**Who and why**
- Public caterers run restaurants in town halls, museums and care homes. Staff walk too far between kitchen and table.
- They buy by tender: every figure below is checked at acceptance, and their own technicians do the repairs.

**Product**
- A self-driving food delivery robot in the shape of a waitress, with three trays. Staff load it and choose a table.
- 300 a year.

**Carrying**
- 30 kg over the three trays, spread evenly.
- Each tray: 360 × 300 mm clear, for dishes 80 mm high anywhere on it.
- Trays between 550 and 1,100 mm above the floor.
- A guest leaning on the front edge of any laden tray with 200 N must not tip the robot.

**Size and mass**
- 1,500 to 1,850 mm tall, at most 700 mm wide and 850 mm long.
- Turns round within a 1.25 m circle.
- At most 120 kg unladen.

**Driving**
- 0.6 m/s on level floors.
- Existing buildings have ramps of 1 in 12, and door strips 13 mm high with bevels of 1 in 2.
- From full speed on a level floor, wet or dry, it stops within 300 mm, also if power fails.
- 9 hours per charge; recharged within 10 hours overnight.

**People**
- Finds its way among guests, chair legs and table edges.
- Emergency stop to EN ISO 13850. No single fault may defeat it, and its control survives a 250 N blow.
- Seated guests confirm delivery from either side, 700 to 1,000 mm above the floor.
- One person can push a stopped or switched-off robot aside.

**Surroundings and service**
- Indoors, mopped floors, spilt food, daily wiping.
- Batteries and wheel drives are changed on site with hand tools, leaving the outer body on.

**Maker**
- A small builder of catering machinery. Large hardened moulds are out of reach at this volume, and a few fitters do all the assembly.

# The design

**A guest leaning on a tray**

Three trays of 10 kg hang in front of a short body, and somebody will lean on the edge. That settles the base. My mass budget is 98 kg, but adding up the pieces gives nearer 107 kg, so I work the loaded cases with 137 kg.

A robot that must turn within 1.25 m has to pivot on the spot. Two driven wheels steer it by their difference in speed, and four casters keep it upright. Driven wheels at the back would need casters only in front. But with the axle 150 mm further back, the lowest tray's corner swings at √(603² + 189²) + 56 = 688 mm, a circle of 1.38 m. With the axle under the body the radius is 547 mm, so I put it there.

Driving forward, the front casters touch the floor 177 mm ahead of the axle and the rear ones 202 mm behind. Laden, I estimate 240 N on the rear pair. The lowest tray reaches 509 mm ahead, so lifting the rear casters takes 240 × 379 / 332 = 274 N on its edge.

That margin comes from weight low at the back. A lithium pack would save about 13 kg, which I would have to add again as ballast. So two 12 V, 32 Ah lead-acid blocks of 9.6 kg each stand behind the axle, and a steel plate 40 mm thick, 9.9 kg, hangs between the rear casters. Without that plate the 274 N falls to about 173 N, which misses the brief.

**Tyres that keep their grip**

Driven wheels fixed to a frame with four casters lose contact on uneven floors. At the crest or foot of a 1 in 12 ramp the middle of the wheelbase is off by 177 × 202 / 379 / 12 = 7.9 mm. Each drive therefore hangs on a swing arm that lets its wheel move about 10 mm either way. A rubber buffer ends the rise and a screw head ends the droop.

The spring (4.5 mm wire, seven active coils) has 8.7 N/mm and is compressed by 22 mm, which gives 192 N. With the drive's own weight each tyre presses with 236 N. The pivot is 114 mm ahead of the axle and only 44 mm above the floor, so braking takes just 44/114 of its force off the wheel.

At 0.6 m/s a 170 mm wheel turns at 67 rpm. A 100 W servo through a 40:1 planetary gearbox then runs at 2,700 rpm, below its rated 3,000. Its torque at the wheel is 0.32 × 40 × 0.9 = 11.5 N m, and two wheels push with 2 × 11.5 / 0.085 = 270 N. The ramp asks 137 × 9.81 / 12 = 112 N.

Two 6202 bearings carry each wheel shaft. The tyre's middle is 6.5 mm beyond the outer bearing's, so the gearbox sees only torque.

Spring-applied brakes of 0.18 N m give 2 × 0.18 × 40 / 0.085 = 170 N, or about 190 N with the gears' losses. The rear casters stay down up to about 220 N of braking, so a stronger brake would gain little.

**Hanging the trays**

A rack standing on the base is the obvious support, but its posts would stand in front of the laser scanner. The scanner looks out through a slot 163 to 205 mm above the floor, and it needs that view. I let the arms carry the rack instead. Load runs from two stainless side plates and the rails above them into the hands, up 30 × 4 mm steel tubes to the shoulders, and down a mast of two 30 mm square tubes.

With full trays and 200 N near one end of the lowest front edge, the upper arm on that side bends with at most 192 N × 0.311 m + 200 N × 0.534 m = 167 N m. Over 1,884 mm³ that is 88 MPa. At the wrist a 15 mm square tongue sits in the tube. It sees 102 N m over 562 mm³, 181 MPa even if its weld takes nothing. Mild steel S235 is enough for both.

The stop button stands below the screen on a 3 mm steel carrier, bolted by posts to the mast. The back cover passes round it, so a blow doesn't load the shell. 250 N at 33 mm from the nearest post gives about 100 MPa in the carrier.

**A dress in two halves**

Glass laminate would suit the large shells, but every one would take hours of hand work from a few fitters. I use ABS, vacuum formed over one-sided tools: 4 mm for the skirt, 3 mm above. That asks for 1.5° of draft and for shells in two halves. Routed ABS strips back the seams. The trays are formed in the same way, and the visor from smoked acrylic.

Most frame parts are laser-cut steel, bent or welded where needed, then powder coated or zinc plated. Shafts, housings and hubs are turned. Only the tyre needs a closed mould, and it is small. Motors, gearboxes, casters, sensors, computers and the screen are bought.

**Leads and assembly**

Batteries, servo drivers and navigation computer stay in the base. The loom climbs the mast to a 24-pole plug under the waist, where the body parts. Motor leads hang in a bow for the suspension's travel. Leads to the guests' buttons run inside the arms.

Casters and drives go under the bottom plate first, then pillars, springs and decks, then the lower mast. The skirt comes down over that. The batteries slide in on a tray through their hatch. The upper body is built separately and bolted on at the mast's splice; head, rack and trays follow. A drive comes out downward with its fork after four screws, once the robot is raised and its leads are unplugged.

**Verdicts**

- **Size:** met. 1,669 mm tall, about 591 wide and 769 long; turning circle 1.09 m.
- **Mass:** met as drawn, at 98 kg or at 107 kg. A longer front takes 90 × 570 × 8 mm more of bottom plate, another 3 kg. That makes about 110 kg before backup battery, contact strips and a longer rear, so the changed robot is to be weighed.
- **Trays:** met. 406 × 334 mm is clear between screw heads. Over the top tray the chest leans in, which leaves about 310 mm of depth for dishes 80 mm high. Rims stand at 652 to 976 mm. The middle tray has about 90 mm of height under the forearms.
- **Payload and leaning:** tipping met at 274 N. Brackets and side plates are of 4 mm sheet. In 2 mm the middle tray's brackets would reach about their yield stress with 200 N at the middle of its edge, and near a corner one of them, or under the lowest tray the foot of a side plate, could bend for good. The 4 mm sheet sees a quarter of that stress and costs about 3 kg. To be load tested.
- **Speed and ramp:** met on dry floors. On slopes over 2° speed is held to 0.2 m/s. At the foot of a ramp each wheel drops 7.9 mm and loses 69 N of pressure, so a wet ramp is to be tested.
- **Door strip:** to be tested dry, and wet with a run-up; missed wet from a standstill. I estimate 312 N. Dry tyres pull 450 N at peak, but wet ones only about 160 N, so a freshly mopped strip is likely to stop a robot that starts against it. The controller must therefore meet the strips marked on its map at 0.6 m/s, and back off for a run-up when it has stopped against one. The missing 152 N over the 26 mm bevel then take 4.0 J of 25 J; spilling is to be tested.
- **Stopping:** about 168 mm dry. Wet tyres hold 127 N, so 137 × 0.6² / (2 × 127) = 194 mm plus the brakes' closing time. Met by calculation; to be tested.
- **Run time:** 768 Wh / 80 W = 9.6 h with new batteries. That leaves little for ageing; to be tested. It also counts every watt-hour, while the robot leaves for its charger at 23.5 V and 9 h take 720 Wh. What the blocks give down to that voltage is to be measured, and larger ones fitted if it is less.
- **Charging:** 32 Ah / 5 A = 6.4 h plus the final stage; to be tested.
- **Emergency stop:** one contact drops the drive relay, the other the drivers' enable inputs, and either closes the brakes. Met for cutting the drives. Missed for the brakes: a release button stuck closed would hold both open. A second button in series, under the same hand, must be held too; its place in the crowded back cover, and shorted leads, are to be worked out. Missed for colour: the standard asks for yellow behind the red button, and the back cover is red, so it must get a yellow field there. Conformity to be tested. The carrier takes the 250 N, at 100 of its 235 MPa. Whether the bought button survives the blow isn't shown: it is to be tested, and a sturdier one chosen if it breaks.
- **Guests' buttons:** met, 825 to 911 mm high on both sides.
- **Pushing aside:** a held button (two, once the second is in) frees the brakes, also when the robot is switched off. It needs battery voltage, so with a flat battery or an open breaker they stay closed and the need is missed. A small fused backup battery must feed the release; its charging and its place are to be worked out. Effort to be tested.
- **Finding its way:** the scanner sees legs, and a camera looks for table edges above its plane. To be tested. Missed on contact: there is no bumper. Contact strips along hem and trays must cut the drives; their profile and leads are to be worked out, and the remaining push measured.
- **Wet cleaning:** tray screws are bedded in silicone, but the underside is open; splash guards over the wheel wells are to be worked out, and the whole to be tested.
- **Service:** met for batteries, which slide out through their hatch. For a drive the robot must be raised by at least 170 − 30 = 140 mm; a jack and firm points for it aren't in the model yet and are to be worked out. Taking an arm off means cutting its shoulder seam.

The weakness I can't accept is a hard push high up: 250 N held at the stop button is missed. Laden, 137 × 9.81 × 0.131 / 1.057 = 167 N held forward there tips it, and it rocks well before that. Rocking as far as the droop screws allow leans it 3.2° and moves its weight, 477 mm up, 27 mm forward, so about 132 N is enough. A longer base would cure it, so hem and front casters must come forward by 250 × 1.057 / (137 × 9.81) − 0.131 = 0.066 m, plus 0.018 m for the lean, say 90 mm, to hold 250 N. Only 6 mm of that is in hand, so it is to be tested.

A push from the front is no better. Without the 30 kg, which lie 0.240 m ahead of the laden robot's centre of mass, the weight moves back by 30 × 0.240 / 107 = 0.067 m. It is then 0.149 m ahead of the rear casters as they stand after reversing, and at most 107 × 9.81 × 0.149 / 1.057 = 148 N at the same height tips the robot backward. To hold 250 N, hem and rear casters would have to go back by 250 × 1.057 / (107 × 9.81) − 0.149 = 0.103 m, before any lean, and the 850 mm of length leave only 81 mm. So weight must move forward as well, and hem and front casters by more than the 90 mm to make up for it; how far, and what a push from the side needs, is to be worked out. Ramps then ask at least 9.6 mm of the wheels, which have about 10 mm, so their springs and travel need reworking.

The model below doesn't have the longer base with its shifted weight and reworked springs, the second release button, the backup battery, the contact strips, the yellow field, the jacking points or the splash guards yet, and all of them must be in before I release it.

design.py (build123d, millimetres) builds the pieces and their assembly, and ends with product, the parts list, where each made piece names the folder of its shop programs. Its other words: bodies: what moves as one, the first standing still; joins: how the copies of a body hold; joints: a tree, each at 0 in the pose drawn; stops: copies that meet at the end of a range; couples: gears, screws, belts and cables; rolls: how it runs on the floor; springs: their two ends; cables: drawn only; order: each copy with the way it comes from, and how far; show: about six seconds of the product at work; along: threaded on before the wire is fixed; carries: the load of its use; yearly: how many are made in a year; spec: the ratings, loads, sizes and flows of such a product; drives: what moves each axis; tools: tool points with their payload. Part 1 of 4:

FILE: design.py
"""Waitress-shaped food delivery robot with three trays. It faces -x; its left side is -y; the wheel axle lies over the origin."""
import functools
import math
from bisect import bisect
from itertools import accumulate

from build123d import *


SIDES = (-1, 1)                                    # left, right
CLEAR = {3: 3.4, 4: 4.5, 5: 5.5, 6: 6.6, 8: 9}     # ISO 273 clearance holes
PITCH = {3: 0.5, 4: 0.7, 5: 0.8, 6: 1, 8: 1.25}
TAP_DRILL = {3: 2.5, 4: 3.3, 5: 4.2, 6: 5, 8: 6.8}
SINK = {3: 6.8, 8: 18}                             # countersinks for ISO 10642
BOND, SEAM = 0.1, 0.18                             # glue lines: of fitted pieces, and between sawn rims
LEAD = 0.5                                         # lead-in chamfer
EDGE_BREAK = 0.3                                   # chamfer on the cut edges of side plates and bottom plate, which a hand meets; they are drawn square
PANEL_PLAY, GASKET = 0.25, 0.25                    # round the barrel of a button or socket, and under a button's head

# ---- Skin: vacuum-formed ABS halves, bonded, filled and painted
# A strip backs each seam. Seams and shoulders are filled and top-coated before any electrics go in; the filler is left out
SEAM_X = 18                    # front and rear halves part on this plane
ARM_Y = 193                    # inner and outer arm halves part on this plane
SHOULDER_Y = 154               # the arms are bonded to flats of the torso on this plane
FLAT_WALL = 1.8                # of these flats at the parting; it grows with the draft
SHOULDER_NOTCH, NOTCH_DEEP = (1200, 173, 37, 63), {"front": 28, "rear": 42}       # passes an arm's flange and leads: the cutter's z, y, travel and diameter
HEM_Z, SKIRT_TOP, BELT_Z, COLLAR_Z = 30, 950, 918, 1338
NECK_R = 55
SKIRT_WALL, WALL = 4, 3
STRIP_WIDE, BODY_STRIP_T, LIMB_STRIP_T = 10, 20, 12                              # half of its thickness laps each shell
SKIRT_STRIP_Z, SIDE_STRIP_Z, SHOULDER_STRIP_Y, HEAD_STRIP_ANGLE = (96, 896), (996, 1092), (72, 136), 150
WEB_ROWS, WEB_RELIEF = (111, 8, 84), (30, 1156, 6)       # the arm's webs, from shoulder to wrist; half width, floor and corner of the way for driver and leads
FINGERTIP = 0.85               # share of the wall at the hand's blunt end
DRAFT, RISER = 1.5, 5          # the forming tools reach RISER under the parting
# Rows: height, half width, front x, rear x, fullness of the front and of the rear (2 is an ellipse).
SKIRT = ((0, 299, -253, 262, 3.0, 2.6), (200, 276, -234, 243, 3.0, 2.6), (400, 238, -198, 217, 3.0, 2.5), (525, 211, -163, 198, 2.9, 2.5),
         (650, 182, -121, 175, 2.7, 2.4), (800, 142, -80, 136, 2.5, 2.3), (870, 118, -62, 114, 2.3, 2.3), (918, 104, -51, 104, 2.3, 2.3),
         (980, 104, -51, 104, 2.3, 2.3))       # its neck stands 4 inside the belt
BELT = ((905, 111, -58, 111, 2.3, 2.3), (940, 111, -58, 111, 2.3, 2.3), (962, 111, -58, 111, 2.3, 2.3), (973, 108, -55, 108, 2.3, 2.3),
        (986, 98, -45, 98, 2.3, 2.3))
TORSO = ((948, 102, -47, 103, 2.3, 2.3), (985, 108, -65, 107, 2.4, 2.4), (1025, 124, -96, 111, 2.6, 2.8), (1075, 145, -126, 113, 2.8, 3.2),
         (1130, 158, -142, 115, 2.8, 3.8), (1190, 160, -129, 117, 2.7, 4.0), (1240, 160, -92, 112, 2.7, 3.8), (1268, 158, -64, 99, 2.7, 3.4),
         (1282, 146, -51, 88, 2.6, 2.8), (1288, 112, -46, 82, 2.3, 2.3), (1296, 78, -41, 77, 2.1, 2.1), (1308, 60, -38, 74, 2.1, 2.1),
         (1320, 56, -37, 73, 2.15, 2.15), (1370, 56, -37, 73, 2.15, 2.15))
HEAD = ((1310, 56, -37, 73, 2.15, 2.15), (1350, 56, -37, 73, 2.15, 2.15), (1363, 60, -45, 75, 2.15, 2.15), (1380, 81, -70, 86, 2.3, 2.1),
        (1410, 107, -99, 114, 2.5, 2), (1460, 129, -129, 145, 2.65, 2), (1520, 137, -138, 160, 2.65, 2), (1580, 128, -125, 154, 2.6, 2),
        (1625, 102, -91, 124, 2.3, 2), (1654, 63, -49, 84, 2, 2), (1666, 32, -14, 50, 2, 2), (1669, 12, 9, 27, 2, 2))
# Rows: a point of the arm's front or upper edge (x, z), one of its rear or lower edge, height and fullness of the outer half, and of the inner half.
ARM = ((11, 1274, 35, 1274, 8, 2, 48, 4), (-7, 1267, 53, 1267, 21, 2, 51, 4), (-26, 1246, 72, 1246, 36, 2.1, 54, 4), (-37, 1200, 83, 1200, 45, 2.2, 55, 4),
       (-31, 1135, 79, 1135, 45, 2.2, 48, 3.5), (-22, 1070, 75, 1070, 44, 2.2, 38, 2.6), (-17, 1010, 71, 1005, 43, 2.2, 37, 2.2),
       (-18, 977, 67, 945, 42, 2.2, 37, 2.2), (-25, 962, 52, 892, 41, 2.2, 37, 2.2), (-40, 953, 0, 875, 40, 2.2, 36, 2.2),
       (-75, 947, -70, 876, 37, 2.2, 35, 2.2), (-130, 942, -130, 882, 33, 2.2, 33, 2.2), (-180, 941, -180, 888, 31, 2.3, 31, 2.3),
       (-235, 942, -235, 891, 36, 2.5, 36, 2.5), (-280, 942, -280, 894, 36, 2.5, 36, 2.5), (-308, 937, -308, 903, 27, 2.3, 27, 2.3),
       (-323, 929, -323, 913, 10, 2, 10, 2))
SECTIONS = {SKIRT: 40, BELT: 9, TORSO: 64, HEAD: 64, ARM: 56}
EAR_Z, EAR_TIP, EAR_R, EAR_BLEND = 1520, 178, 68, 25
VISOR_Z, VISOR_HIGH, VISOR_WIDE, VISOR_R = 1506, 158, 230, 24
VISOR_BOW, VISOR_GAP = 14, 0.5                     # how far its sides bow out; play all round
MAGNET, MAGNETS = (10, 2), (196, 92)               # size, and pitch across and up: a suction cup pulls the visor off, for camera and eye board
VISOR_TAB, VISOR_TAB_FOOT, VISOR_TAB_BEND = (28, 10, 2), 11, 13                   # the foot follows the head's curve
RECESS_Z, RECESS_END, RECESS_BACK, RECESS_R = (163, 205), -56, -143, 450
RECESS_T, RECESS_WALL_T, RECESS_HORN = 4, 3, 7     # the wall runs on to the skirt's inside, and horns of the floor lie under its ends
RECESS_CUT = (RECESS_Z[0] - RECESS_T - BOND, RECESS_Z[1] + RECESS_T + BOND)
SPEAKER_Z, SPEAKER_D, SPEAKER_X = 826, 84, -85
# Middle, height, width, corner, and half the screws' pitch; the batteries pass between the tabs of their hatch
HATCHES = {"battery": (168, 184, 330, 24, 148), "lower": (374, 184, 280, 24, 100), "upper": (785, 190, 120, 22, 34), "back": (1125, 186, 216, 24, 70)}
SKIRT_HATCHES = ("battery", "lower", "upper")
HATCH_GAP, HATCH_EDGE, TAB, TAB_NOTCH = 0.8, 9, (32, 12, 5), 28
TAB_SCREW = 17                 # so far from the hatch's screw an M3 through the shell places each tab, and keeps its bond from peeling
HATCH_COAT = {SKIRT: 0.15, TORSO: 0.35}            # under the screws' heads, for paint and the panel's curve
BACK_CORNER, BACK_TAB_Y = 36, 18                   # the back cover's lower corners and tabs keep off the torso's taper
SOCKET_AT, SOCKET_D, SOCKET_L = (205, 112), 16, 16                                # y and z of the GX16 charging socket
SCREEN_Z, SCREEN, SCREEN_GAP = 1141, (114, 192, 28), 2                            # a case round a 7 inch panel of 165 x 100
PICTURE, VESA, VESA_TAP = (154, 86), (75, 75), 7                                  # VESA MIS-D 75: four blind M4 in its back
CARRIER_T, CARRIER_EDGE, CARRIER_PORT, CARRIER_LOBE = 3, 9, 50, 20                # a steel plate carries screen and stop button
CARRIER_PITCH, SCREEN_POST = 128, 45                                              # it stands on four posts of the mast, and leaves the back open when it is off
CONTROLS_Z, CONTROLS = 1057, {"power": 0, "reset": -36, "release": -70}           # y of the buttons in the back cover
STOP_D, STOP_L, PUSH_D, PUSH_L = 22, 24, 19, 28
STOP_Y, STOP_PORT = 66, 38                                                        # the cover passes over the stop button, whose whole head stands proud
WAIST_SCREW_Z, NECK_SCREW_Z, SCREW_ANGLES = 936, 1329, (180, 60, -60)
SLEEVE_D, SLEEVE_L, SLEEVE_HOLE = 8, 15, 8.3                                      # the torso hangs on three sleeves
SKIRT_HOLE, WAIST_GAP = 16, 3.8                # the skirt floats between belt and waist plate, and 4 round the sleeves

# ---- Chassis
PLATE_T, DECK_T, RING_T, SHEET_T = 8, 4, 6, 2
PLATE_Z = 70                   # the casters' height
PLATE_TOP = PLATE_Z + PLATE_T
PLATE_INSET, RING_WIDE = 7, 24
PILLAR_AF, PILLAR_L, PILLAR_TAP = 19, 195, 20
STUD_L, STUD_RELIEF = 22, (6.2, 2.5)       # 9 of thread stand out of the deck while it rests on the springs, so the upper pillars draw it down
PILLARS = [(x, s * y) for x, y in ((-108, 70), (105, 172)) for s in SIDES]
DECK_Z = PLATE_TOP + PILLAR_L
DECK_TOP = DECK_Z + DECK_T
TOP_Z = DECK_TOP + PILLAR_L
DECK = ((-126, 86), (-92, 160), (-20, 190), (128, 190), (214, 62))      # the right half of each outline
TOP_DECK = ((-128, 84), (92, 187), (120, 187))
DECK_PORTS, DECK_PORT_D = ((-8, -20), (-8, 20), (-106, 0)), 25
LOOM_X, LOOM_PORT_D, FOOT_PORT_D = 25, 40, 52
RING_SCREWS = [(x, s * y) for x, y in ((-130, 252), (140, 249)) for s in SIDES]
CASTERS = [(x, s * y) for x, y in ((-193, 130), (186, 160)) for s in SIDES]       # as far out as the hem lets them swivel
CASTER_STEM, CASTER_STEM_L, CASTER_TRAIL, CASTER_D = 10, 20, 16, 50
# The tail weight balances the trays. Fully laden, 137 kg lie 131 behind the front casters and 477 high: the front casters bear 625 N, the wheels 470 N
# and the rear casters 240 N. These stay down under 220 N of braking, or 274 N more on the lowest tray's edge.
WEIGHT, WEIGHT_T, WEIGHT_TAP = ((98, 112), (230, 112), (243, 45)), PLATE_Z - HEM_Z, 20
WEIGHT_SCREWS = [(176, s * 70) for s in SIDES]
BATTERY, BATTERY_X = (77, 267, 170), (97, 175)                         # 6-EVF-32 blocks
POST_X, POST_Y, POST_Z, LUG_T = 24, 119, 160, 1                        # their M5 terminals lie sunk in two corners
STRAP_WIDE, STRAP_Y, STRAP_FOOT, STRAP_STUD = 25, 55, 21, 13           # each foot's end and its stud, from the strap's inside
STRAP_IN = (BATTERY_X[0] - BATTERY[0] / 2 - 0.5, BATTERY_X[1] + BATTERY[0] / 2 + 0.5)
PAD, PAD_SQUEEZE = (140, STRAP_WIDE, 6), 2
STRAP_HIGH = BATTERY[2] + PAD[2] - PAD_SQUEEZE
PACK_Z, PACK_HALF, PACK_SIDE = PLATE_TOP + SHEET_T, BATTERY[1] / 2 + 1.5, 30     # the blocks stand in a tray: its floor, and the inside and height of its sides
PACK_X = (STRAP_IN[0] - STRAP_FOOT, STRAP_IN[0] - 4, STRAP_IN[1] + 4, 241)       # the ends of its tongue, its sides and its tail
PACK_TONGUE, PACK_TAIL, PACK_SCREW, PACK_STUD_L = 122, 96, (233, 84), 16
KEEPER, KEEPER_D, KEEPER_L, KEEPER_MOUTH = (48, 100), 8, 2.5, 7                  # two flared slots in the tongue run under the heads of shoulder screws
FUSE_X, FUSE_PITCH, HOLDER, HOLDER_HOLES, HOLDER_EAR = STRAP_IN[1] + STRAP_STUD, 30, (46, 18, 14), 62, 4
SCANNER_X, SCANNER_D, SCANNER_Z, SCANNER_HOLES = -185, 76, 149, (36, 28)
SCANNER_FOOT_Y, TAPE_X, TAPE_Y, TAPE_Z, TAPE = 60, -227, 60, 17, (25, 150, 18)       # it clears a bevelled door strip of 13
SCANNER_WINDOW = (82, 98)      # the scanner comes out downward on its bracket

# ---- Drives, whose sizes along the axle count outward from the swing arm's outer face
WHEEL_D, RIM_D, TYRE_WIDE, TRACK = 170, 146, 40, 450
AXLE_Z = WHEEL_D / 2
SWING_Y, SWING_T, SWING_BEND, SWING_WIDE, SWING_TOP = 193, 6, 10, 84, 134
SWING_NECK, NECK_END, NOSE_L = 34, -80, 38                             # the arm's neck runs under the bottom plate, and its nose meets the droop screw
# The pivot lies low, so that braking takes only 44 / 114 of its force off the wheel.
PIVOT_X, PIVOT_Z, PIVOT_D, TRAVEL = -114, 44, 12, 5
PIVOT_Y, BOSS_D, BOSS_L, BUSH_D, BUSH_FLANGE = SWING_Y - 26, 25, 56, 16, 2
FORK_T, FORK_LONG, FORK_HOLES = 4, 56, (38, 24)
FORK_GAP = BOSS_L + 2 * BUSH_FLANGE + 0.6
DROOP_X = -148
FLANGE, PILOT_D, PILOT_L, BOLT_CIRCLE, RATIO = 60, 50, 3, 70, 40       # 60 mm servo flange
GEARBOX_L, MOTOR_L, BRAKE_L, ENCODER_L = 75, 58, 26, 18                # 102 over the motor; a drive drops out whole, on its fork
MOTOR_SHAFT, MOTOR_SHAFT_L = 8, 25
SHAFT_D, BEARING_D, BEARING_W, SPACER_L, FIT = 15, 35, 11, 6, 0.03     # bearing 6202
HOUSING_D, HOUSING_FLANGE, BARREL_D, LIP_D, LIP_T = 82, 7, 46, 29, 2
COLLAR_D, SHAFT_IN = 20, 24
INNER_SPACER, OUTER_SPACER = (21, SHAFT_D + 0.2, SPACER_L, 0.3), (BEARING_D - 0.1, LIP_D, SPACER_L, 0.3)       # outside, bore, length, chamfer
KEY, KEY_L, KEY_DEEP, KEY_TOP = 5, 18, 3, 9.8                          # DIN 6885
BEARINGS_AT = (PILOT_L, PILOT_L + BEARING_W + SPACER_L)
SEAT_END = BEARINGS_AT[1] + BEARING_W
HUB_AT, HUB_L, HUB_BOSS_D, RIM_IN_D, HUB_HOLES = SEAT_END + SPACER_L, 22, 34, 134, (90, 24)
TYRE_AT = TRACK / 2 - SWING_Y
KEYS_AT = (-SHAFT_IN / 2 - 1, HUB_AT + HUB_L / 2 - 0.5)
SHAFT_END, SHAFT_TAP, END_WASHER_T = HUB_AT + HUB_L - 1, 16, 3
SPRING_Y, SEAT_Z, SEAT_D, SEAT_T, SEAT_PIN, SPIGOT_D, SPIGOT_L = SWING_Y - 36, 153, 48, 3, 10, 35, 8
# 8.7 N/mm, 192 N as fitted: each wheel presses with 236 N. The two pull with 450 N on a dry floor, and brake with 127 N on a wet one
SPRING_D, SPRING_WIRE, SPRING_COILS, SPRING_FITTED, SPRING_FREE = 45, 4.5, 7, 96, 118
SPRING_Z = SEAT_Z + SEAT_T
GUIDE_BODY, GUIDE_L, GUIDE_TAPER, STEM_D = DECK_Z - SPRING_Z - SPRING_FITTED, 78, 8, 20
BUFFER_D, BUFFER_L, BUFFER_STUD, BUFFER_TAP = 15, 20, 10, 12
WELL_WIDE, WELL_END, HUB_NOTCH = FLANGE + 12, 261, 48

# ---- Mast and arm supports
TUBE, TUBE_WALL, UPPER_WALL, TUBE_R, MAST_Y = 30, 2, 3, 3, 40
FOOT, FOOT_HOLES = 190, 160
FOOT_Z = TOP_Z + PLATE_T
MAST_Z = FOOT_Z + PLATE_T
UPPER_X = 25
SPLICE_X = UPPER_X - TUBE / 2 - PLATE_T           # the faces of the two splice plates meet here
LOWER_X = SPLICE_X - PLATE_T - TUBE / 2
SPLICE_Z, SPLICE_HIGH, SPLICE_WIDE, SPLICE_HOLES = 720, 130, 100, (28, 80)
GUSSET_T, GUSSET_FOOT, GUSSET_TOP = 4, 110, 30
WAIST_T, WAIST_TAP = 12, 17
WAIST_PLUG_X, WAIST_PLUG_D, WAIST_FLANGE, WAIST_BARREL, WAIST_PLUG_L = 66, 28, 3, (20, 10), 52      # the barrel above and below its flange
SHOULDER_Z, SHOULDER_HALF, SHOULDER_WALL, ARM_FLANGE, ARM_HOLES = 1205, 75, 4, 66, 44
DOWEL_D, DOWEL_L, DOWEL_PITCH, DOWEL_PLAY = 5, 14, 50, 0.03            # two dowels clock each arm
ARM_TUBE_D, ARM_TUBE_WALL, ARM_BEND, FOREARM_Z, WRIST_X = 30, 4, 60, 914, -140
ARM_ROOT = SHOULDER_HALF + 2 * PLATE_T
BAR_T, TONGUE, LUG, LUG_TAP = 15, 40, 18, 14
WRIST_PIN_D, WRIST_PIN_L = 5, 28                                       # clocks the rack bar in its tube; one jig holds flange and lugs while both are welded
NOTCH_D, NOTCH_Z, NOTCH_HIGH = 40, 953, 8.5
HAND_PORT_D, HAND_PORT_Z = 14, 910                                     # passes the plugs of the button's and the range sensor's lead
BACK_X = UPPER_X + TUBE / 2                                            # the mast's rear face carries screen and back board
BACK_BOARD, BACK_BOARD_Z, BACK_BOARD_HOLES = (100, 62), 1124, (2 * MAST_Y, 48)
BACK_PLUGS = {"loom": (-6, -22), "24 V": (22, -22), "release": (-40, -6), "reset": (-22, -6), "power": (2, -6), "stop": (32, -6), "eyes": (-10, 22), "screen": (10, 22),
              "left button": (-40, 10), "left sensor": (-24, 10), "right sensor": (24, 10), "right button": (40, 10)}
NECK_RING_Z, NECK_RING_L, NECK_RING_BORE, NECK_RING_WEB, NECK_PORT = 1320, 36, 86, 6, 24
NECK_RING_D = 2 * (NECK_R - WALL) - 0.3
FACE_X, EYE_Z, EYE_Y, EYE_BOARD, EYE_HOLES, LENS_D = -86, 1515, 56, (146, 50), (56, 38), 14
FACE_SCREWS, CAMERA_HOLES, EYE_PLUG = [(-8, s * 20) for s in SIDES], 22, (46, -19)

# ---- Rack
TRAY, TRAY_R, TRAY_DEEP, TRAY_T, TRAY_RIM, TRAY_SLOPE = (376, 490), 56, 20, 4, 8, 12
TRAYS = ((-253, 956), (-283, 785), (-321, 632))           # middle x and underside of each; they stand 4, 10 and 10 off the body, and a full load takes under a third of that
TRAY_HOLES, TRAY_HOLE_Y, TRAY_HOLE_D = (-50, 122), 207, 5       # their screws are bedded in food-grade silicone, which is left out
RACK_Y, RACK_T, RAIL_T, RAIL_LONG, POST_PITCH = 252, 4, 8, 190, 80          # RACK_T: side plates and tray angles, for a guest who leans on a tray
RAIL_EDGES, RAIL_EAR, EAR_SCREW = (178, 214, 243), 26, (164, 235)      # y of its two edges and of its ears; pitch and y of the screws in these
RAIL_X, RAIL_Y, RAIL_TAP = TRAYS[0][0] + sum(TRAY_HOLES) / 2, 200, 8
# Slots let each lug lie 4 to either side. A gauge in the tray's threads spaces the rails while their screws are tightened
RAIL_SLOT, RAIL_PLAY, RAIL_POCKET, RAIL_SINK = 8.5, 4, 15, 4.6
ANGLE_X, ANGLE_PITCH, ANGLE_SCREW_Z = TRAYS[1][0] + sum(TRAY_HOLES) / 2, 90, 769
RACK_TOP, RACK_BOTTOM = TRAYS[0][1] - RAIL_T, TRAYS[2][1] - RACK_T
POSTS = [RAIL_X + s * POST_PITCH / 2 for s in SIDES]
SIDE_PLATE = ((-322, 934, 4), (-302, 926, 14), (-338, 650, 14), (-390, 647, 5), (-390, RACK_BOTTOM, 0), (-127, RACK_BOTTOM, 0), (-127, 651, 5),
              (-180, 654, 12), (-143, 930, 10), (-122, 933, 4), (-122, RACK_TOP, 0), (-322, RACK_TOP, 0))      # x, z, corner radius
BUTTON_X, BUTTON_Z, BUTTON, BUTTON_DEEP, BUTTON_HOLES, BUTTON_SOCKET = -229, 868, 86, 28, 60, (12, 14)       # 86 mm wall box, with an M12 socket in its back
BUTTON_SEAM = (9, 0.8)                                    # between its base and its front: place and width
RANGE_Y, RANGE_Z, RANGE_D, RANGE_SCREWS = 143, 920, 18, (183, 198)
HANGER_T, HANGER_DEEP = 4, 13                             # how far its arm reaches under the screws
SCARF_TOP, KNOT, KNOT_R = 1349, (92, 0, 1316), 15
SCARF_HEM = ((0, 1266), (18, 1280), (38, 1293), (60, 1302), (85, 1307), (115, 1309), (150, 1309), (180, 1308))    # angle from the front, height

# ---- Electrics on the decks
DRIVER, DRIVERS, DRIVER_HOLES = (100, 70, 34), [(62, s * 78) for s in SIDES], 90
CONVERTER, CONVERTERS, CONVERTER_HOLES = (46, 46, 24), [(-55, s * 118) for s in SIDES], 56
BOARD, BOARD_AT, BOARD_HOLES, BOARD_T, STANDOFF_L = (70, 160), (-58, 0), (60, 110), 1.6, 12
DIN_AT, DIN_LONG, DIN_SCREWS, DIN_HIGH = (158, 0), 228, 214, 7.5
DIN_UNIT, DIN_NOSE = (85, 46), (45, 22)                                # DIN 43880 modular devices
DIN_UNITS = {"breaker": (-77, 27), "control fuse": (-54, 18), "cut-off": (-35, 18), "relay": (-7, 36), "terminals": (32, 40), "charge fuse": (62, 18),
             "charge diode": (81, 18), "release fuse": (-95, 8)}       # y, width
# SB 50, under the top deck's rear edge, where a hand gets round the plug: its place and size, how far the halves overlap, pitch and y of its screws
PLUG_AT, PLUG, PLUG_IN, PLUG_HOLES = (122, -45), (35, 48, 16), 15, (19, 30)
COMPUTER, COMPUTER_AT, COMPUTER_HOLES = (100, 110, 40), (-58, 0), (112, 70)
AMPLIFIER_AT = (60, 122)
DRIVER_SOCKETS = {"motor": (-33, 20), "bus": (-33, 0), "encoder": (-33, -20), "plus": (33, -12), "minus": (33, 12)}
CONVERTER_SOCKETS, COMPUTER_SOCKETS = (34, 30), (40, 20)
BOARD_PLUGS = {"supply": (-10, -43), "relay": (6, -43), "left driver": (29, -32), "loom": (29, 0), "right driver": (29, 32), "computer": (-29, 68), "tape": (-29, -12),
               "24 V": (24, -73)}


# ================================================================ Helpers
def grid(centre, across, along):
    return [(centre[0] + a * across / 2, centre[1] + b * along / 2) for a in SIDES for b in SIDES]


def holes(points, d):
    with Locations(*points):
        Circle(d / 2, mode=Mode.SUBTRACT)


def block(x, y, z, mode=Mode.ADD):
    """A box between the given ends."""
    with Locations((min(x), min(y), min(z))):
        Box(abs(x[1] - x[0]), abs(y[1] - y[0]), abs(z[1] - z[0]), align=Align.MIN, mode=mode)


def span(size, middle=0):
    return middle - size / 2, middle + size / 2


def rod(d, start, way, length, mode=Mode.ADD):
    add(Solid.make_cylinder(d / 2, length, Plane(start, z_dir=way)), mode=mode)


def bore(d, start, way, length):
    rod(d, start, way, length, Mode.SUBTRACT)


def turned(profile, mode=Mode.ADD):
    """Revolves (diameter, z) points about the z axis."""
    with BuildSketch(Plane.XZ) as section:
        Polygon(*[(d / 2, z) for d, z in profile], align=None)
    revolve(section.sketch.faces(), Axis.Z, mode=mode)


def tapped(d, start, way, depth):
    """A blind thread, with its core hole three pitches deeper."""
    core, end = TAP_DRILL[d], depth + 3 * PITCH[d]
    bore(d, start, way, depth)
    bore(core, start, way, end)
    add(Solid.make_cone(core / 2, 0, 0.3 * core, Plane(Vector(start) + Vector(way) * end, z_dir=way)), mode=Mode.SUBTRACT)


def rounded(points):
    """A polygon of (x, y, corner radius) points."""
    with BuildSketch() as shape:
        Polygon(*[p[:2] for p in points], align=None)
        for x, y, r in points:
            if r:
                fillet(shape.vertices().sort_by_distance((x, y, 0))[0], r)
    return shape.sketch


def both_sides(half, r):
    return rounded([(x, -y, r) for x, y in half] + [(x, y, r) for x, y in half[::-1]])


def folded(path, t, r):
    """The section of a sheet whose middle follows the path, with inside radius r."""
    path = [Vector(p) for p in path]
    ways = [(b - a).normalized() for a, b in zip(path, path[1:])]
    edges = {1: [], -1: []}
    for k, point in enumerate(path):
        a, b = ways[max(k - 1, 0)], ways[min(k, len(ways) - 1)]
        turn, left = a.cross(b).Z, Vector(-a.Y - b.Y, a.X + b.X) / (1 + a.dot(b))
        for side, edge in edges.items():
            corner = point + left * (side * t / 2)
            edge.append((corner.X, corner.Y, 0 if abs(turn) < 1e-6 else r if turn * side > 0 else r + t))
    return rounded(edges[-1] + edges[1][::-1])


def fair(rows, count):
    """So many rows at even steps on a smooth curve through the given ones."""
    steps = [math.dist(a[:5], b[:5]) for a, b in zip(rows, rows[1:])]
    rates = [[(v - u) / h for u, v in zip(a, b)] for a, b, h in zip(rows, rows[1:], steps)]
    slopes = [rates[0], *([(p * k + q * h) / (h + k) if p and q else 0 for p, q in zip(a, b)] for a, b, h, k in zip(rates, rates[1:], steps, steps[1:])), rates[-1]]
    run, out = [0, *accumulate(steps)], []
    for i in range(count):
        s = run[-1] * i / (count - 1)
        k = min(bisect(run, s), len(steps)) - 1
        t, h = (s - run[k]) / steps[k], steps[k]
        out.append([(1 + 2 * t) * (1 - t) ** 2 * a + t * (1 - t) ** 2 * h * p + t * t * (3 - 2 * t) * b + t * t * (t - 1) * h * q
                    for a, b, p, q in zip(rows[k], rows[k + 1], slopes[k], slopes[k + 1])])
    return out


def arch(ax, ay, bx, by, high, full, count=16, fine=240):
    """Evenly spaced points of a drafted arch from a to b, high over the parting plane."""
    half, high = math.hypot(ax - bx, ay - by) / 2, high + RISER
    lean = min(math.tan(math.radians(DRAFT)) * high / half, 0.3)
    curve = []
    for k in range(fine + 1):
        across, rise = math.cos(k * math.pi / fine), math.sin(k * math.pi / fine) ** (2 / full) if 0 < k < fine else 0
        curve.append((math.copysign(abs(across) ** (2 / full), across) * (1 - lean * rise), high * rise))
    run = [0, *accumulate(math.hypot((b[0] - a[0]) * half, b[1] - a[1]) for a, b in zip(curve, curve[1:]))]
    points = []
    for k in range(count + 1):
        i = min(bisect(run, s := run[-1] * k / count), fine) - 1
        u, z = (a + (b - a) * (s - run[i]) / (run[i + 1] - run[i]) for a, b in zip(curve[i], curve[i + 1]))
        points.append(Vector((ax + bx + u * (ax - bx)) / 2, (ay + by + u * (ay - by)) / 2, z - RISER))
    return points


def arches(rows, half):
    """The arches of one half of a body: "front" or "rear", or an arm's "outer" or "inner" with the sign of its y."""
    if rows is ARM:
        which, sign = half
        rows = [(r[0], sign * r[1], r[2], sign * r[3], *(r[4:6] if which == "outer" else r[6:8])) for r in fair(rows, SECTIONS[rows])]
    else:
        rows = [(z, w, z, -w, *((SEAM_X - front, n) if half == "front" else (rear - SEAM_X, m))) for z, w, front, rear, n, m in fair(rows, SECTIONS[rows])]
    return [arch(*row) for row in rows]


@functools.cache
def hull(rows, half, inset=0):
    """Half a body, lofted over its parting plane z = 0. With inset: the room inside a wall so thick, which is also the forming tool."""
    net, wires = arches(rows, half), []
    for i, line in enumerate(net):
        before, after, last = net[max(i - 1, 0)], net[min(i + 1, len(net) - 1)], len(line) - 1
        normals = [(after[j] - before[j]).cross(line[min(j + 1, last)] - line[max(j - 1, 0)]) for j in range(last + 1)]
        normals = [Vector(n.X, n.Y, n.Z * (0 < j < last)).normalized() for j, n in enumerate(normals)]
        outward = math.copysign(1, normals[0].dot(line[0] - line[-1]) + normals[last // 2].Z)
        line = [p - n * (outward * inset) for p, n in zip(line, normals)]
        if i in (0, len(net) - 1):          # flat ends
            corner, square = net[i][0], (net[i][-1] - net[i][0]).cross(Vector(0, 0, 1)).normalized()
            inward = square * math.copysign(1, square.dot(before[0] + after[0] - corner * 2))
            wall = inset * (FINGERTIP if rows is ARM and i else 1)
            line = [p + inward * (wall - (p - corner).dot(inward)) for p in line]
        wires.append(Wire([Edge.make_spline(line, parameters=list(range(last + 1))), Edge.make_line(line[-1], line[0])]))
    return Solid.make_loft(wires).split(Plane.XY.offset(1 - RISER if inset else SEAM / 2))


# Each half lies on its parting plane, and is pulled along its own z. On the body its x is the height; on an arm its x is the robot's.
HALF = {"front": Plane((SEAM_X, 0, 0), x_dir=(0, 0, 1), z_dir=(-1, 0, 0)), "rear": Plane((SEAM_X, 0, 0), x_dir=(0, 0, 1), z_dir=(1, 0, 0))}


def arm_plane(side, which):
    return Plane((0, side * ARM_Y, 0), x_dir=(1, 0, 0), z_dir=(0, side if which == "outer" else -side, 0))


def arm_half(side, which):
    return which, round(arm_plane(side, which).y_dir.Z)


def skin_point(rows, start, way, inset=0):
    """Where a ray from inside the body leaves it, and the outward normal there."""
    half = "front" if Vector(start).X + way[0] < SEAM_X else "rear"
    plane = HALF[half]
    local = plane.to_local_coords(Vector(start))
    ray = Axis(local, plane.to_local_coords(Vector(start) + Vector(way)) - local)
    point, normal = max(hull(rows, half, inset).find_intersection_points(ray), key=lambda hit: (hit[0] - local).dot(ray.direction))
    return plane.from_local_coords(point), plane.from_local_coords(point + normal) - plane.from_local_coords(point)


def radial(angle):
    return math.cos(math.radians(angle)), math.sin(math.radians(angle)), 0


def girth(z, inset, half, count=12):
    """Points (x, y) round one half of the skirt at that height, so far inside its skin."""
    plane = HALF[half]
    cut = hull(SKIRT, half).split(Plane.YZ.offset(z)).faces().sort_by(Axis.X)[0]
    edge, points = max(cut.edges(), key=lambda e: e.length), []
    for k in range(2 * count + 1):
        point, way = edge.position_at(k / 2 / count), edge.tangent_at(k / 2 / count)
        inward = Vector(0, -way.Z, way.Y)
        point = plane.from_local_coords(point + inward * math.copysign(inset, -inward.dot(Vector(0, point.Y, point.Z))))
        points.append((SEAM_X if k in (0, 2 * count) else point.X, point.Y))
    return sorted(points, key=lambda p: math.atan2(p[1], abs(p[0] - SEAM_X)))


@functools.cache
def skirt_outline(z, inset):
    """The skirt's section as a chain of arcs."""
    front = girth(z, inset, "front")
    points = front + girth(z, inset, "rear")[-2:0:-1] + front[:1]
    with BuildSketch() as outline:
        with BuildLine():
            for k in range(0, len(points) - 1, 2):
                ThreePointArc(*points[k:k + 3])
        make_face()
    return outline.sketch


def pierce(half, seats, d, depth=14):
    """Holes in a half shell, under the seats of screws (planes in the robot's frame)."""
    for seat in seats:
        if (seat.origin.X < SEAM_X) == (half == "front"):
            start, end = (HALF[half].to_local_coords(seat.origin + seat.z_dir * k) for k in (2, -depth))
            bore(d, start, (end - start).normalized(), depth + 2)


def countersink(half, seats, d, depth=14):
    """Holes for countersunk screws in a half shell."""
    with BuildPart(mode=Mode.PRIVATE) as tool:
        turned([(0, 3), (SINK[d], 3), (SINK[d], 0), (CLEAR[d], (CLEAR[d] - SINK[d]) / 2), (CLEAR[d], -depth), (0, -depth)])
    for seat in seats:
        add(tool.part.moved(HALF[half].location.inverse() * seat.location), mode=Mode.SUBTRACT)


def through(shape, mode=Mode.SUBTRACT):
    """Cuts an outline along the pull."""
    extrude(shape, 400, dir=(0, 0, 1), mode=mode)


# ================================================================ Seats of screws in the skin
@functools.cache
def waist_seats():
    spots = [skin_point(SKIRT, (SEAM_X, 0, WAIST_SCREW_Z), radial(a)) for a in SCREW_ANGLES]
    return [Plane(p, z_dir=(n.X, n.Y, 0)).offset(SLEEVE_L - SKIRT_WALL - WAIST_GAP + BOND) for p, n in spots]


@functools.cache
def neck_seats():
    return [Plane(skin_point(TORSO, (SEAM_X, 0, NECK_SCREW_Z), radial(a))[0] + Vector(radial(a)) * BOND, z_dir=radial(a)) for a in SCREW_ANGLES]


def hatch_skin(which):
    return (SKIRT, SKIRT_WALL) if which in SKIRT_HATCHES else (TORSO, WALL)


@functools.cache
def hatch_seats(which):
    """For each screw of a hatch its seat on the outside; x points along its tab, toward the shell."""
    (middle, high, _, _, half), (long, wide, _) = HATCHES[which], TAB
    seats = []
    for end in SIDES:
        for side in SIDES:
            y, z = side * (BACK_TAB_Y if (which, end) == ("back", -1) else half), middle + end * (high / 2 - HATCH_EDGE)
            (point, near), (heel, _), (toe, far) = (skin_point(hatch_skin(which)[0], (SEAM_X, y, z + end * k), (1, 0, 0)) for k in (0, -wide / 2, long - wide / 2))
            along, normal = (toe - heel).normalized(), near + far
            seats.append(Plane(point, x_dir=along, z_dir=normal - along * normal.dot(along)))
    return seats


def tab_place(which, seat):
    """Under a hatch screw's seat, against the inside of the shell."""
    (long, wide, _), (rows, wall) = TAB, hatch_skin(which)
    corners = [seat.from_local_coords((x, y, -20)) for x in (-wide / 2, HATCH_EDGE, TAB_SCREW, long - wide / 2) for y in span(wide - 1)]
    return seat.location * Pos(0, 0, min(seat.to_local_coords(skin_point(rows, p, tuple(seat.z_dir), wall)[0]).Z for p in corners))


@functools.cache
def tab_seats(which):
    """The faces of the countersunk screws that hold a hatch's tabs, just under the skin."""
    def seat_of(hatch_seat):
        rim = [hatch_seat.from_local_coords((x, y, -20)) for x, y in grid((TAB_SCREW, 0), SINK[3], SINK[3])]
        low = min(hatch_seat.to_local_coords(skin_point(hatch_skin(which)[0], p, tuple(hatch_seat.z_dir))[0]).Z for p in rim)
        return Plane(hatch_seat.location * Pos(TAB_SCREW, 0, low - BOND))

    return [seat_of(seat) for seat in hatch_seats(which)]


def back_seat(rows, y, z):
    point, normal = skin_point(rows, (SEAM_X, y, z), (1, 0, 0))
    return Plane(point, x_dir=Vector(0, 0, 1).cross(normal), z_dir=normal)


@functools.cache
def control_seat(which):
    return back_seat(TORSO, CONTROLS[which], CONTROLS_Z)


@functools.cache
def magnet_seats():
    """The free face of each magnet in the visor; z points outward, and x toward the nearest ear."""
    seats = []
    for y, z in grid((0, VISOR_Z), *MAGNETS):
        point, normal = skin_point(HEAD, (SEAM_X, y, z), (-1, 0, 0), WALL)
        seats.append(Plane(point, x_dir=normal.cross(Vector(0, 0, y)), z_dir=normal).offset(-MAGNET[1] - BOND))
    return seats


def visor_tab_place(seat):
    """Behind a magnet, with its foot against the head."""
    along, drop, _ = radial(-VISOR_TAB_BEND)
    starts = [seat.from_local_coords((k * along, y, k * drop)) for k in (0, VISOR_TAB_FOOT) for y in span(VISOR_TAB[1])]
    return seat.location * Pos(min((skin_point(HEAD, p, tuple(seat.x_dir), WALL)[0] - p).length for p in starts) - BOND, 0)


# ================================================================ Skirt
def hatch_outline(which, inset=0):
    middle, high, wide, corner, _ = HATCHES[which]
    (low, top), (left, right) = span(high - 2 * inset, middle), span(wide - 2 * inset)
    lower, upper = (BACK_CORNER if which == "back" else corner) - inset, corner - inset
    return rounded([(low, left, lower), (top, left, upper), (top, right, upper), (low, right, lower)])


def disc(x, d, y=0):
    with BuildSketch() as outline:
        with Locations((x, y)):
            Circle(d / 2)
    return outline.sketch


def skirt_half(half):
    with BuildPart() as shell:
        add(hull(SKIRT, half))
        block((HEM_Z, SKIRT_TOP), span(700), span(700), Mode.INTERSECT)
        add(hull(SKIRT, half, SKIRT_WALL), mode=Mode.SUBTRACT)
        pierce(half, waist_seats(), SKIRT_HOLE)
    return shell.part


def make_skirt_front():
    with BuildPart() as shell:
        add(skirt_half("front"))
        block(RECESS_CUT, span(700), (SEAM_X - RECESS_END, 400), Mode.SUBTRACT)
        through(disc(SPEAKER_Z, SPEAKER_D + 2 * BOND))
    return shell.part


def make_skirt_rear():
    with BuildPart() as shell:
        add(skirt_half("rear"))
        for which in SKIRT_HATCHES:
            through(hatch_outline(which))
            countersink("rear", tab_seats(which), 3)
        pierce("rear", [back_seat(SKIRT, *SOCKET_AT)], SOCKET_D + PANEL_PLAY)
    return shell.part


def hatch(which):
    rows, wall = hatch_skin(which)
    with BuildPart() as panel:
        add(hull(rows, "rear"))
        through(hatch_outline(which, HATCH_GAP), Mode.INTERSECT)
        add(hull(rows, "rear", wall), mode=Mode.SUBTRACT)
        pierce("rear", hatch_seats(which), CLEAR[4])
    return panel.part


def make_battery_hatch():
    return hatch("battery")


def make_lower_hatch():
    return hatch("lower")


def make_upper_hatch():
    return hatch("upper")


def make_hatch_tab():
    long, wide, thick = TAB
    with BuildPart() as tab:
        with BuildSketch():
            with Locations((long / 2 - wide / 2, 0)):
                RectangleRounded(long, wide, 3)
            holes([(0, 0)], 4)
            holes([(TAB_SCREW, 0)], 3)
        extrude(amount=-thick)
    return tab.part


def recess_plate(z, floor):
    inside = skin_point(SKIRT, (RECESS_END, 0, z), (0, 1, 0), SKIRT_WALL)[0].Y - SEAM
    with BuildPart() as plate:
        with BuildSketch():
            add(skirt_outline(z, 0))
            with Locations((RECESS_END - BOND, 0)):
                Rectangle(600, 700, align=(Align.MIN, Align.CENTER), mode=Mode.SUBTRACT)
                if floor:
                    Rectangle(2 * RECESS_HORN, 2 * inside)
            holes([(RECESS_BACK + RECESS_R, 0)], 2 * (RECESS_R - RECESS_WALL_T))
            if floor:
                holes([(SCANNER_X, 0)], SCANNER_D + 3)
        extrude(amount=RECESS_T)
    return plate.part


def make_recess_floor():
    return recess_plate(RECESS_Z[0], True)


def make_recess_roof():
    return recess_plate(RECESS_Z[1] + RECESS_T, False)


def recess_angle(z):
    """From the middle of the wall to where its face meets the inside of the skirt at that height."""
    start = math.acos(1 - (RECESS_END - RECESS_BACK) / RECESS_R)
    point = Vector(RECESS_END, RECESS_R * math.sin(start), z)
    end = skin_point(SKIRT, point, (math.sin(start), math.cos(start), 0), SKIRT_WALL)[0]
    return math.degrees(start + ((end - point).length - BOND) / RECESS_R)


def make_recess_wall():
    """Floor and roof hold it. Its ends lean with the skirt and touch it, and a fillet of adhesive in the V behind each seals the pocket."""
    (foot, top), high = map(recess_angle, RECESS_Z), RECESS_Z[1] - RECESS_Z[0]
    with BuildPart() as wall:
        with BuildSketch(Plane.XZ.rotated((0, 0, 179 - foot))):
            with Locations((RECESS_R, 0)):
                Rectangle(RECESS_WALL_T, high, align=(Align.MAX, Align.MIN))
        revolve(axis=Axis.Z, revolution_arc=2 * foot + 2)
        for side in SIDES:
            low, up = (Vector(radial(180 + side * angle)) * RECESS_R for angle in (foot, top))
            split(bisect_by=Plane(low, z_dir=(low + up).cross(up - low + Vector(0, 0, high)) * side))
    return wall.part


def make_skirt_ring():
    inset = SKIRT_WALL + SEAM
    with BuildPart() as ring:
        with BuildSketch():
            add(skirt_outline(PLATE_TOP + RING_T, inset))
            add(skirt_outline(PLATE_TOP + RING_T, inset + RING_WIDE), mode=Mode.SUBTRACT)
            holes([(SCANNER_X, 0)], SCANNER_D + 8)       # the scanner passes here as the skirt comes down
            Rectangle(300, HATCHES["battery"][2] + 8, align=(Align.MIN, Align.CENTER), mode=Mode.SUBTRACT)      # and the batteries here
            holes(RING_SCREWS, 6)
        extrude(amount=RING_T)
    return ring.part


# ================================================================ Torso, arms and head
def screen_outline(inset=0):
    with BuildSketch() as outline:
        with Locations((SCREEN_Z, 0)):
            RectangleRounded(*(size + 2 * (SCREEN_GAP - inset) for size in SCREEN[:2]), 6 + SCREEN_GAP)
    return outline.sketch


@functools.cache
def torso_hull(half, inset=0):
    body = hull(TORSO, half, inset).fuse(hull(BELT, half, inset))
    for side in SIDES if inset else ():
        body = body.split(Plane((0, side * (SHOULDER_Y - FLAT_WALL), 0), z_dir=(0, -side, -math.tan(math.radians(DRAFT)))))
    return body


def torso_half(half):
    with BuildPart() as shell:
        add(torso_hull(half))
        block((BELT_Z, COLLAR_Z), span(2 * SHOULDER_Y), span(700), Mode.INTERSECT)
        add(torso_hull(half, WALL), mode=Mode.SUBTRACT)
        z, y, travel, d = SHOULDER_NOTCH
        with BuildSketch():
            with Locations(*[(z, side * y) for side in SIDES]):
                SlotCenterToCenter(travel, d)
        extrude(amount=NOTCH_DEEP[half], mode=Mode.SUBTRACT)
        pierce(half, waist_seats(), SLEEVE_HOLE)
        pierce(half, neck_seats(), CLEAR[5])
    return shell.part


def make_torso_front():
    return torso_half("front")


def make_torso_rear():
    with BuildPart() as shell:
        add(torso_half("rear"))
        through(hatch_outline("back"))
        countersink("rear", tab_seats("back"), 3)
    return shell.part


def stop_outline(inset=0):
    return disc(CONTROLS_Z, STOP_PORT - 2 * inset, HALF["rear"].y_dir.Y * STOP_Y)


def make_back_cover():
    """It comes off with its three push buttons, and opens the way to the screen carrier; behind that lie back board and shoulder screws."""
    with BuildPart() as cover:
        add(hatch("back"))
        through(screen_outline())
        through(stop_outline())
        pierce("rear", map(control_seat, CONTROLS), PUSH_D + PANEL_PLAY)
    return cover.part


def arm_shell(side, which):
    half = arm_half(side, which)
    with BuildPart() as shell:
        add(hull(ARM, half))
        if which == "inner":           # open toward the torso
            split(bisect_by=Plane.XY.offset(ARM_Y - SHOULDER_Y - SEAM), keep=Keep.BOTTOM)
        add(hull(ARM, half, WALL), mode=Mode.SUBTRACT)
        for x in POSTS:                # the rack bar's lugs come out here
            bore(NOTCH_D, (x, half[1] * NOTCH_Z, 0), (0, 0, 1), NOTCH_HIGH)
        bore(HAND_PORT_D, (BUTTON_X, half[1] * HAND_PORT_Z, 0), (0, 0, 1), 60)
    return shell.part


def make_left_outer_arm():
    return arm_shell(-1, "outer")


def make_left_inner_arm():
    return arm_shell(-1, "inner")


def make_right_outer_arm():
    return arm_shell(1, "outer")


def make_right_inner_arm():
    return arm_shell(1, "inner")


@functools.cache
def head_hull(half, inset=0):
    with BuildPart() as head:
        for side in SIDES:
            with Locations(Plane((EAR_Z, side * (EAR_TIP - EAR_R), -RISER), x_dir=(0, 0, -1), z_dir=(0, side, 0))):
                Sphere(EAR_R - inset)
        split(bisect_by=Plane.XY.offset(1 - RISER if inset else SEAM / 2))
        add(hull(HEAD, half, inset))
        ears = head.faces().filter_by(GeomType.SPHERE).edges().filter_by(GeomType.BSPLINE)
        fillet([edge for edge in ears if edge.bounding_box().size.Z > WALL], EAR_BLEND + inset)
    return head.part


def visor_outline(inset=0):
    high, wide = VISOR_HIGH / 2 - inset, VISOR_WIDE / 2 - inset
    end = wide - VISOR_BOW
    with BuildSketch() as outline:
        with BuildLine(Plane.XY.shift_origin((VISOR_Z, 0, 0))):
            for s in SIDES:
                Line((s * high, -end), (s * high, end))
                ThreePointArc((-high, s * end), (0, s * wide), (high, s * end))
        make_face()
        fillet(outline.vertices(), VISOR_R - inset)
    return outline.sketch


def head_half(half):
    with BuildPart() as shell:
        add(head_hull(half))
        split(bisect_by=Plane.YZ.offset(COLLAR_Z + SEAM))
        add(head_hull(half, WALL), mode=Mode.SUBTRACT)
    return shell.part


def make_head_front():
    with BuildPart() as shell:
        add(head_half("front"))
        through(visor_outline())
    return shell.part


def make_head_rear():
    return head_half("rear")


def make_visor():
    with BuildPart() as visor:
        add(hull(HEAD, "front"))
        through(visor_outline(VISOR_GAP), Mode.INTERSECT)
        add(hull(HEAD, "front", WALL), mode=Mode.SUBTRACT)
    return visor.part


def make_visor_tab():
    """x = 0 is its bend."""
    (long, wide, thick), (along, drop, _) = VISOR_TAB, radial(-VISOR_TAB_BEND)
    with BuildPart() as tab:
        with BuildSketch(Plane.XZ):
            add(folded([(-long, -thick / 2), (0, -thick / 2), (VISOR_TAB_FOOT * along, VISOR_TAB_FOOT * drop - thick / 2)], thick, thick))
        extrude(amount=wide / 2, both=True)
    return tab.part


def make_scarf():
    """A folded neckerchief: a band with its point in front, and a knot with two ends behind."""
    def fold(angle, hem):
        way = Vector(radial(180 - angle))
        heights = [SCARF_TOP + (hem - SCARF_TOP) * k / 5 for k in range(6)]
        lying = [Vector(SEAM_X, 0, z) + way * NECK_R if z > NECK_SCREW_Z else skin_point(TORSO, (SEAM_X, 0, z), tuple(way))[0] for z in heights]
        inner = [p + way * gap for p, gap in zip(lying, (0.2, 3, 3.5, 3, 2.5, 2))]
        outer = [p + way * thick for p, thick in zip(inner, (2, 4, 3, 7, 6, 3))]
        return Wire([Edge.make_spline(inner), Edge.make_line(inner[-1], outer[-1]), Edge.make_spline(outer[::-1]), Edge.make_line(outer[0], inner[0])])

    with BuildPart() as scarf:
        add(Solid.make_loft([fold(*station) for station in SCARF_HEM]))
        mirror(about=Plane.XZ)
        x, _, z = KNOT
        with Locations(KNOT):
            Sphere(KNOT_R, rotation=(20, 30, 40))
        for side in SIDES:
            for ahead, drop, wide, high in ((9, 1, 2, 5), (26, -1, 4, 13), (46, 8, 4, 17), (64, 22, 3, 13), (76, 28, 1.5, 4)):
                with BuildSketch(Plane.YZ.offset(x + ahead)):
                    with Locations((side * (ahead / 4 + 0.5), z - drop)):
                        Ellipse(wide, high)
            loft()
    return scarf.part


def make_neck_ring():
    top, d = NECK_RING_L, NECK_RING_D
    with BuildPart() as ring:
        turned([(NECK_RING_BORE, 0), (d - 2, 0), (d, 1), (d, top - 1), (d - 2, top), (NECK_PORT, top), (NECK_PORT, top - NECK_RING_WEB), (NECK_RING_BORE, top - NECK_RING_WEB)])
        for angle in SCREW_ANGLES:
            bore(5, (0, 0, NECK_SCREW_Z - NECK_RING_Z), radial(angle), d)
        for x, y in FACE_SCREWS:
            bore(4, (x - SEAM_X, y, top), (0, 0, -1), NECK_RING_WEB)
    return ring.part


def make_face_bracket():
    """Stands on the neck ring; x is the robot's."""
    eye, mid = EYE_Z - NECK_RING_Z - NECK_RING_L, SHEET_T / 2
    with BuildPart() as bracket:
        with BuildSketch(Plane.XZ):
            add(folded([(2, mid), (-21, mid), (FACE_X + mid, 90), (FACE_X + mid, eye + 27)], SHEET_T, SHEET_T))
        extrude(amount=36, both=True)
        with BuildSketch(Plane.YZ):
            add(rounded([(-27, -1, 0), (27, -1, 0), (27, eye - 40, 0), (35, eye - 28, 5), (35, eye + 26, 5), (-35, eye + 26, 5), (-35, eye - 28, 5), (-27, eye - 40, 0)]))
        extrude(amount=100, both=True, mode=Mode.INTERSECT)
        with BuildSketch(Plane.YZ.offset(FACE_X)):
            with Locations(*grid((0, eye), *EYE_HOLES), *[(s * CAMERA_HOLES / 2, eye) for s in SIDES]):
                Circle(CLEAR[3] / 2)
            with Locations((0, eye)):
                Circle(5)
        extrude(amount=SHEET_T, mode=Mode.SUBTRACT)
        for x, y in FACE_SCREWS:
            bore(CLEAR[4], (x, y, 0), (0, 0, 1), SHEET_T)
    return bracket.part


def make_eye_board():
    with BuildPart() as board:
        with BuildSketch():
            RectangleRounded(*EYE_BOARD, 4)
            holes(grid((0, 0), *EYE_HOLES), 3.2)
            holes([(0, 0)], LENS_D + 2)
        extrude(amount=BOARD_T)
    return board.part


# ================================================================ Strips behind the seams
def seam_points(rooms, rays, thick):
    """Where rays (start, way) in the parting plane meet the edge of a strip so thick. rooms: the plane and the inside of each half."""
    def reach(plane, room, start, way):
        origin = plane.to_local_coords(start + plane.z_dir * (thick / 2))
        ray = Axis(origin, plane.to_local_coords(plane.origin + way))
        return min(far for point, _ in room.find_intersection_points(ray) if (far := (point - origin).dot(ray.direction)) > 0)

    rays = [(Vector(start), Vector(way).normalized()) for start, way in rays]
    return [start + way * (min(reach(*room, start, way) for room in rooms) - BOND) for start, way in rays]


def arcs(points):
    for k in range(0, len(points) - 1, 2):
        ThreePointArc(*points[k:k + 3])

def seam_strip(room, rays, thick):
    """Follows the right-hand seam upward, with round ends; x is the robot's y, and y its z."""
    outer = [Vector(p.Y, p.Z) for p in seam_points([(HALF[half], room(half)) for half in HALF], rays, thick)]
    ways = [(b - a).normalized() for a, b in zip(outer[:1] + outer, outer[1:] + outer[-1:])]
    inner = [p + Vector(-way.Y, way.X) * STRIP_WIDE for p, way in zip(outer, ways)]
    foot, top = ((outer[k] + inner[k] + ways[k] * (sign * STRIP_WIDE)) / 2 for k, sign in ((0, -1), (-1, 1)))
    with BuildPart() as strip:
        with BuildSketch():
            with BuildLine():
                arcs([*outer, top, *inner[::-1], foot, outer[0]])
            make_face()
        extrude(amount=thick / 2, both=True)
    return strip.part


def stations(start, end, count):
    return [start + (end - start) * k / count for k in range(count + 1)]


def make_skirt_strip():
    return seam_strip(lambda half: hull(SKIRT, half, SKIRT_WALL), [((SEAM_X, 0, z), (0, 1, 0)) for z in stations(*SKIRT_STRIP_Z, 32)], BODY_STRIP_T)


def make_side_strip():
    return seam_strip(lambda half: hull(TORSO, half, WALL), [((SEAM_X, 0, z), (0, 1, 0)) for z in stations(*SIDE_STRIP_Z, 8)], BODY_STRIP_T)


def make_shoulder_strip():
    return seam_strip(lambda half: hull(TORSO, half, WALL), [((SEAM_X, y, SHOULDER_Z), (0, 0, 1)) for y in stations(*SHOULDER_STRIP_Y[::-1], 8)], BODY_STRIP_T)


def make_head_strip():
    """From the neck round an ear to the crown."""
    rays = [((SEAM_X, 0, EAR_Z), (0, y, z)) for z, y, _ in map(radial, stations(HEAD_STRIP_ANGLE, 8, 48))]
    return seam_strip(lambda half: head_hull(half, WALL), rays, LIMB_STRIP_T)


def arm_web(edge):
    """Backs the front (-1) or the rear (1) seam of an arm, and holds both its shells on the tube; x is the robot's, and y its z."""
    rooms = [(arm_plane(1, which), hull(ARM, arm_half(1, which), WALL)) for which in ("outer", "inner")]
    count, first, last = WEB_ROWS
    rows = fair(ARM, count)[first:last + 1]
    rays = [(((ax + bx) / 2, ARM_Y, (az + bz) / 2), (edge * (bx - ax), 0, edge * (bz - az))) for ax, az, bx, bz, *_ in rows]
    outer, off = [(p.X, p.Z) for p in seam_points(rooms, rays, LIMB_STRIP_T)], edge * (ARM_TUBE_D / 2 + BOND)
    relief, floor, corner = WEB_RELIEF
    top, elbow, wrist = (UPPER_X + off, floor), (UPPER_X + off, FOREARM_Z - off), (outer[-1][0], FOREARM_Z - off)
    nook, crown = ((UPPER_X + edge * relief, z) for z in (floor, outer[0][1]))
    with BuildPart() as web:
        with BuildSketch():
            with BuildLine():
                arcs(outer)
                Line(outer[-1], wrist)
                FilletPolyline(wrist, elbow, top, radius=ARM_BEND + off)
                FilletPolyline(top, nook, crown, radius=corner)
                Line(crown, outer[0])
            make_face()
        extrude(amount=LIMB_STRIP_T / 2, both=True)
    return web.part


def make_front_arm_web():
    return arm_web(-1)


def make_rear_arm_web():
    return arm_web(1)


# ================================================================ Rack
def tray_body(inset):
    """The tray's dish, upside down over its rim at z = 0; with inset its inside, which is the forming tool."""
    lean = TRAY_SLOPE / TRAY_DEEP
    with BuildPart() as dish:
        for z in (-TRAY_T, TRAY_DEEP - inset):
            edge = TRAY_RIM + lean * z + inset * math.hypot(1, lean) - TRAY_T
            with BuildSketch(Plane.XY.offset(z)):
                RectangleRounded(TRAY[0] - 2 * edge, TRAY[1] - 2 * edge, TRAY_R - edge)
        loft(ruled=True)
        fillet(dish.edges().group_by(Axis.Z)[-1], 2 * TRAY_T - inset)
    return dish.part


def tray_outline():
    with BuildSketch() as outline:
        RectangleRounded(*TRAY, TRAY_R)
    return outline.sketch


def make_tray():
    """Upside down, as it is formed."""
    with BuildPart() as tray:
        extrude(tray_outline(), TRAY_T)
        add(tray_body(0))
        split(bisect_by=Plane.XY)
        add(tray_body(TRAY_T), mode=Mode.SUBTRACT)
        for x in TRAY_HOLES:
            for side in SIDES:
                bore(TRAY_HOLE_D, (x, side * TRAY_HOLE_Y, TRAY_DEEP), (0, 0, -1), TRAY_T)
    return tray.part


def rail_slots(points, wide):
    with BuildSketch() as slots:
        with Locations(*points):
            SlotCenterToCenter(2 * RAIL_PLAY, wide, rotation=90)
    return slots.sketch


def make_right_side_plate():
    """Its outer face is y = 0, its foot z = 0; x is the robot's."""
    mid, top = RACK_T / 2, RACK_TOP - RACK_BOTTOM
    with BuildPart() as plate:
        with BuildSketch(Plane.YZ):
            add(folded([(TRAY_HOLE_Y - 17 - RACK_Y, mid), (-mid, mid), (-mid, top - mid), (RAIL_EDGES[0] - RACK_Y, top - mid)], RACK_T, RACK_T))
        extrude(amount=-400)
        with BuildSketch(Plane.XZ):
            add(rounded([(x, z - RACK_BOTTOM, r) for x, z, r in SIDE_PLATE]))
            holes([(ANGLE_X + s * ANGLE_PITCH / 2, ANGLE_SCREW_Z - RACK_BOTTOM) for s in SIDES], CLEAR[4])
            holes([(BUTTON_X + s * BUTTON_HOLES / 2, BUTTON_Z - RACK_BOTTOM) for s in SIDES], CLEAR[4])
            holes([(BUTTON_X, BUTTON_Z - RACK_BOTTOM)], BUTTON_SOCKET[0] + 1)
        extrude(amount=100, both=True, mode=Mode.INTERSECT)
        block((-400, RAIL_X - RAIL_LONG / 2 + 1), (-100, RAIL_EDGES[1] - RACK_Y), (top - RACK_T, top), Mode.SUBTRACT)      # for the sensor's hanger
        fillet(plate.edges().filter_by(Axis.Z).filter_by_position(Axis.Y, -100, -10), 5)
        extrude(Pos(0, 0, top) * rail_slots([(x, ARM_Y - RACK_Y) for x in POSTS], CLEAR[8]), -RACK_T, mode=Mode.SUBTRACT)
        for x, y in RAIL_EAR_HOLES:
            bore(CLEAR[5], (RAIL_X + x, RAIL_Y + y - RACK_Y, top), (0, 0, -1), RACK_T)
        for x in TRAY_HOLES:
            bore(CLEAR[4], (TRAYS[2][0] + x, TRAY_HOLE_Y - RACK_Y, 0), (0, 0, 1), RACK_T)
    return plate.part


def make_left_side_plate():
    with BuildPart() as plate:
        add(make_right_side_plate().mirror(Plane.XZ))
    return plate.part


TRAY_PITCH = TRAY_HOLES[1] - TRAY_HOLES[0]
RAIL_TRAY_HOLES = [(s * TRAY_PITCH / 2, TRAY_HOLE_Y - RAIL_Y) for s in SIDES]
RAIL_BOLTS = [(s * POST_PITCH / 2, ARM_Y - RAIL_Y) for s in SIDES]
RAIL_EAR_HOLES = [(s * EAR_SCREW[0] / 2, EAR_SCREW[1] - RAIL_Y) for s in SIDES]
RAIL_ENDS = [((end * RAIL_LONG / 2, y - RAIL_Y, RAIL_T / 2), (-end, 0, 0)) for end in SIDES for y in RANGE_SCREWS]      # either end takes the sensor's hanger
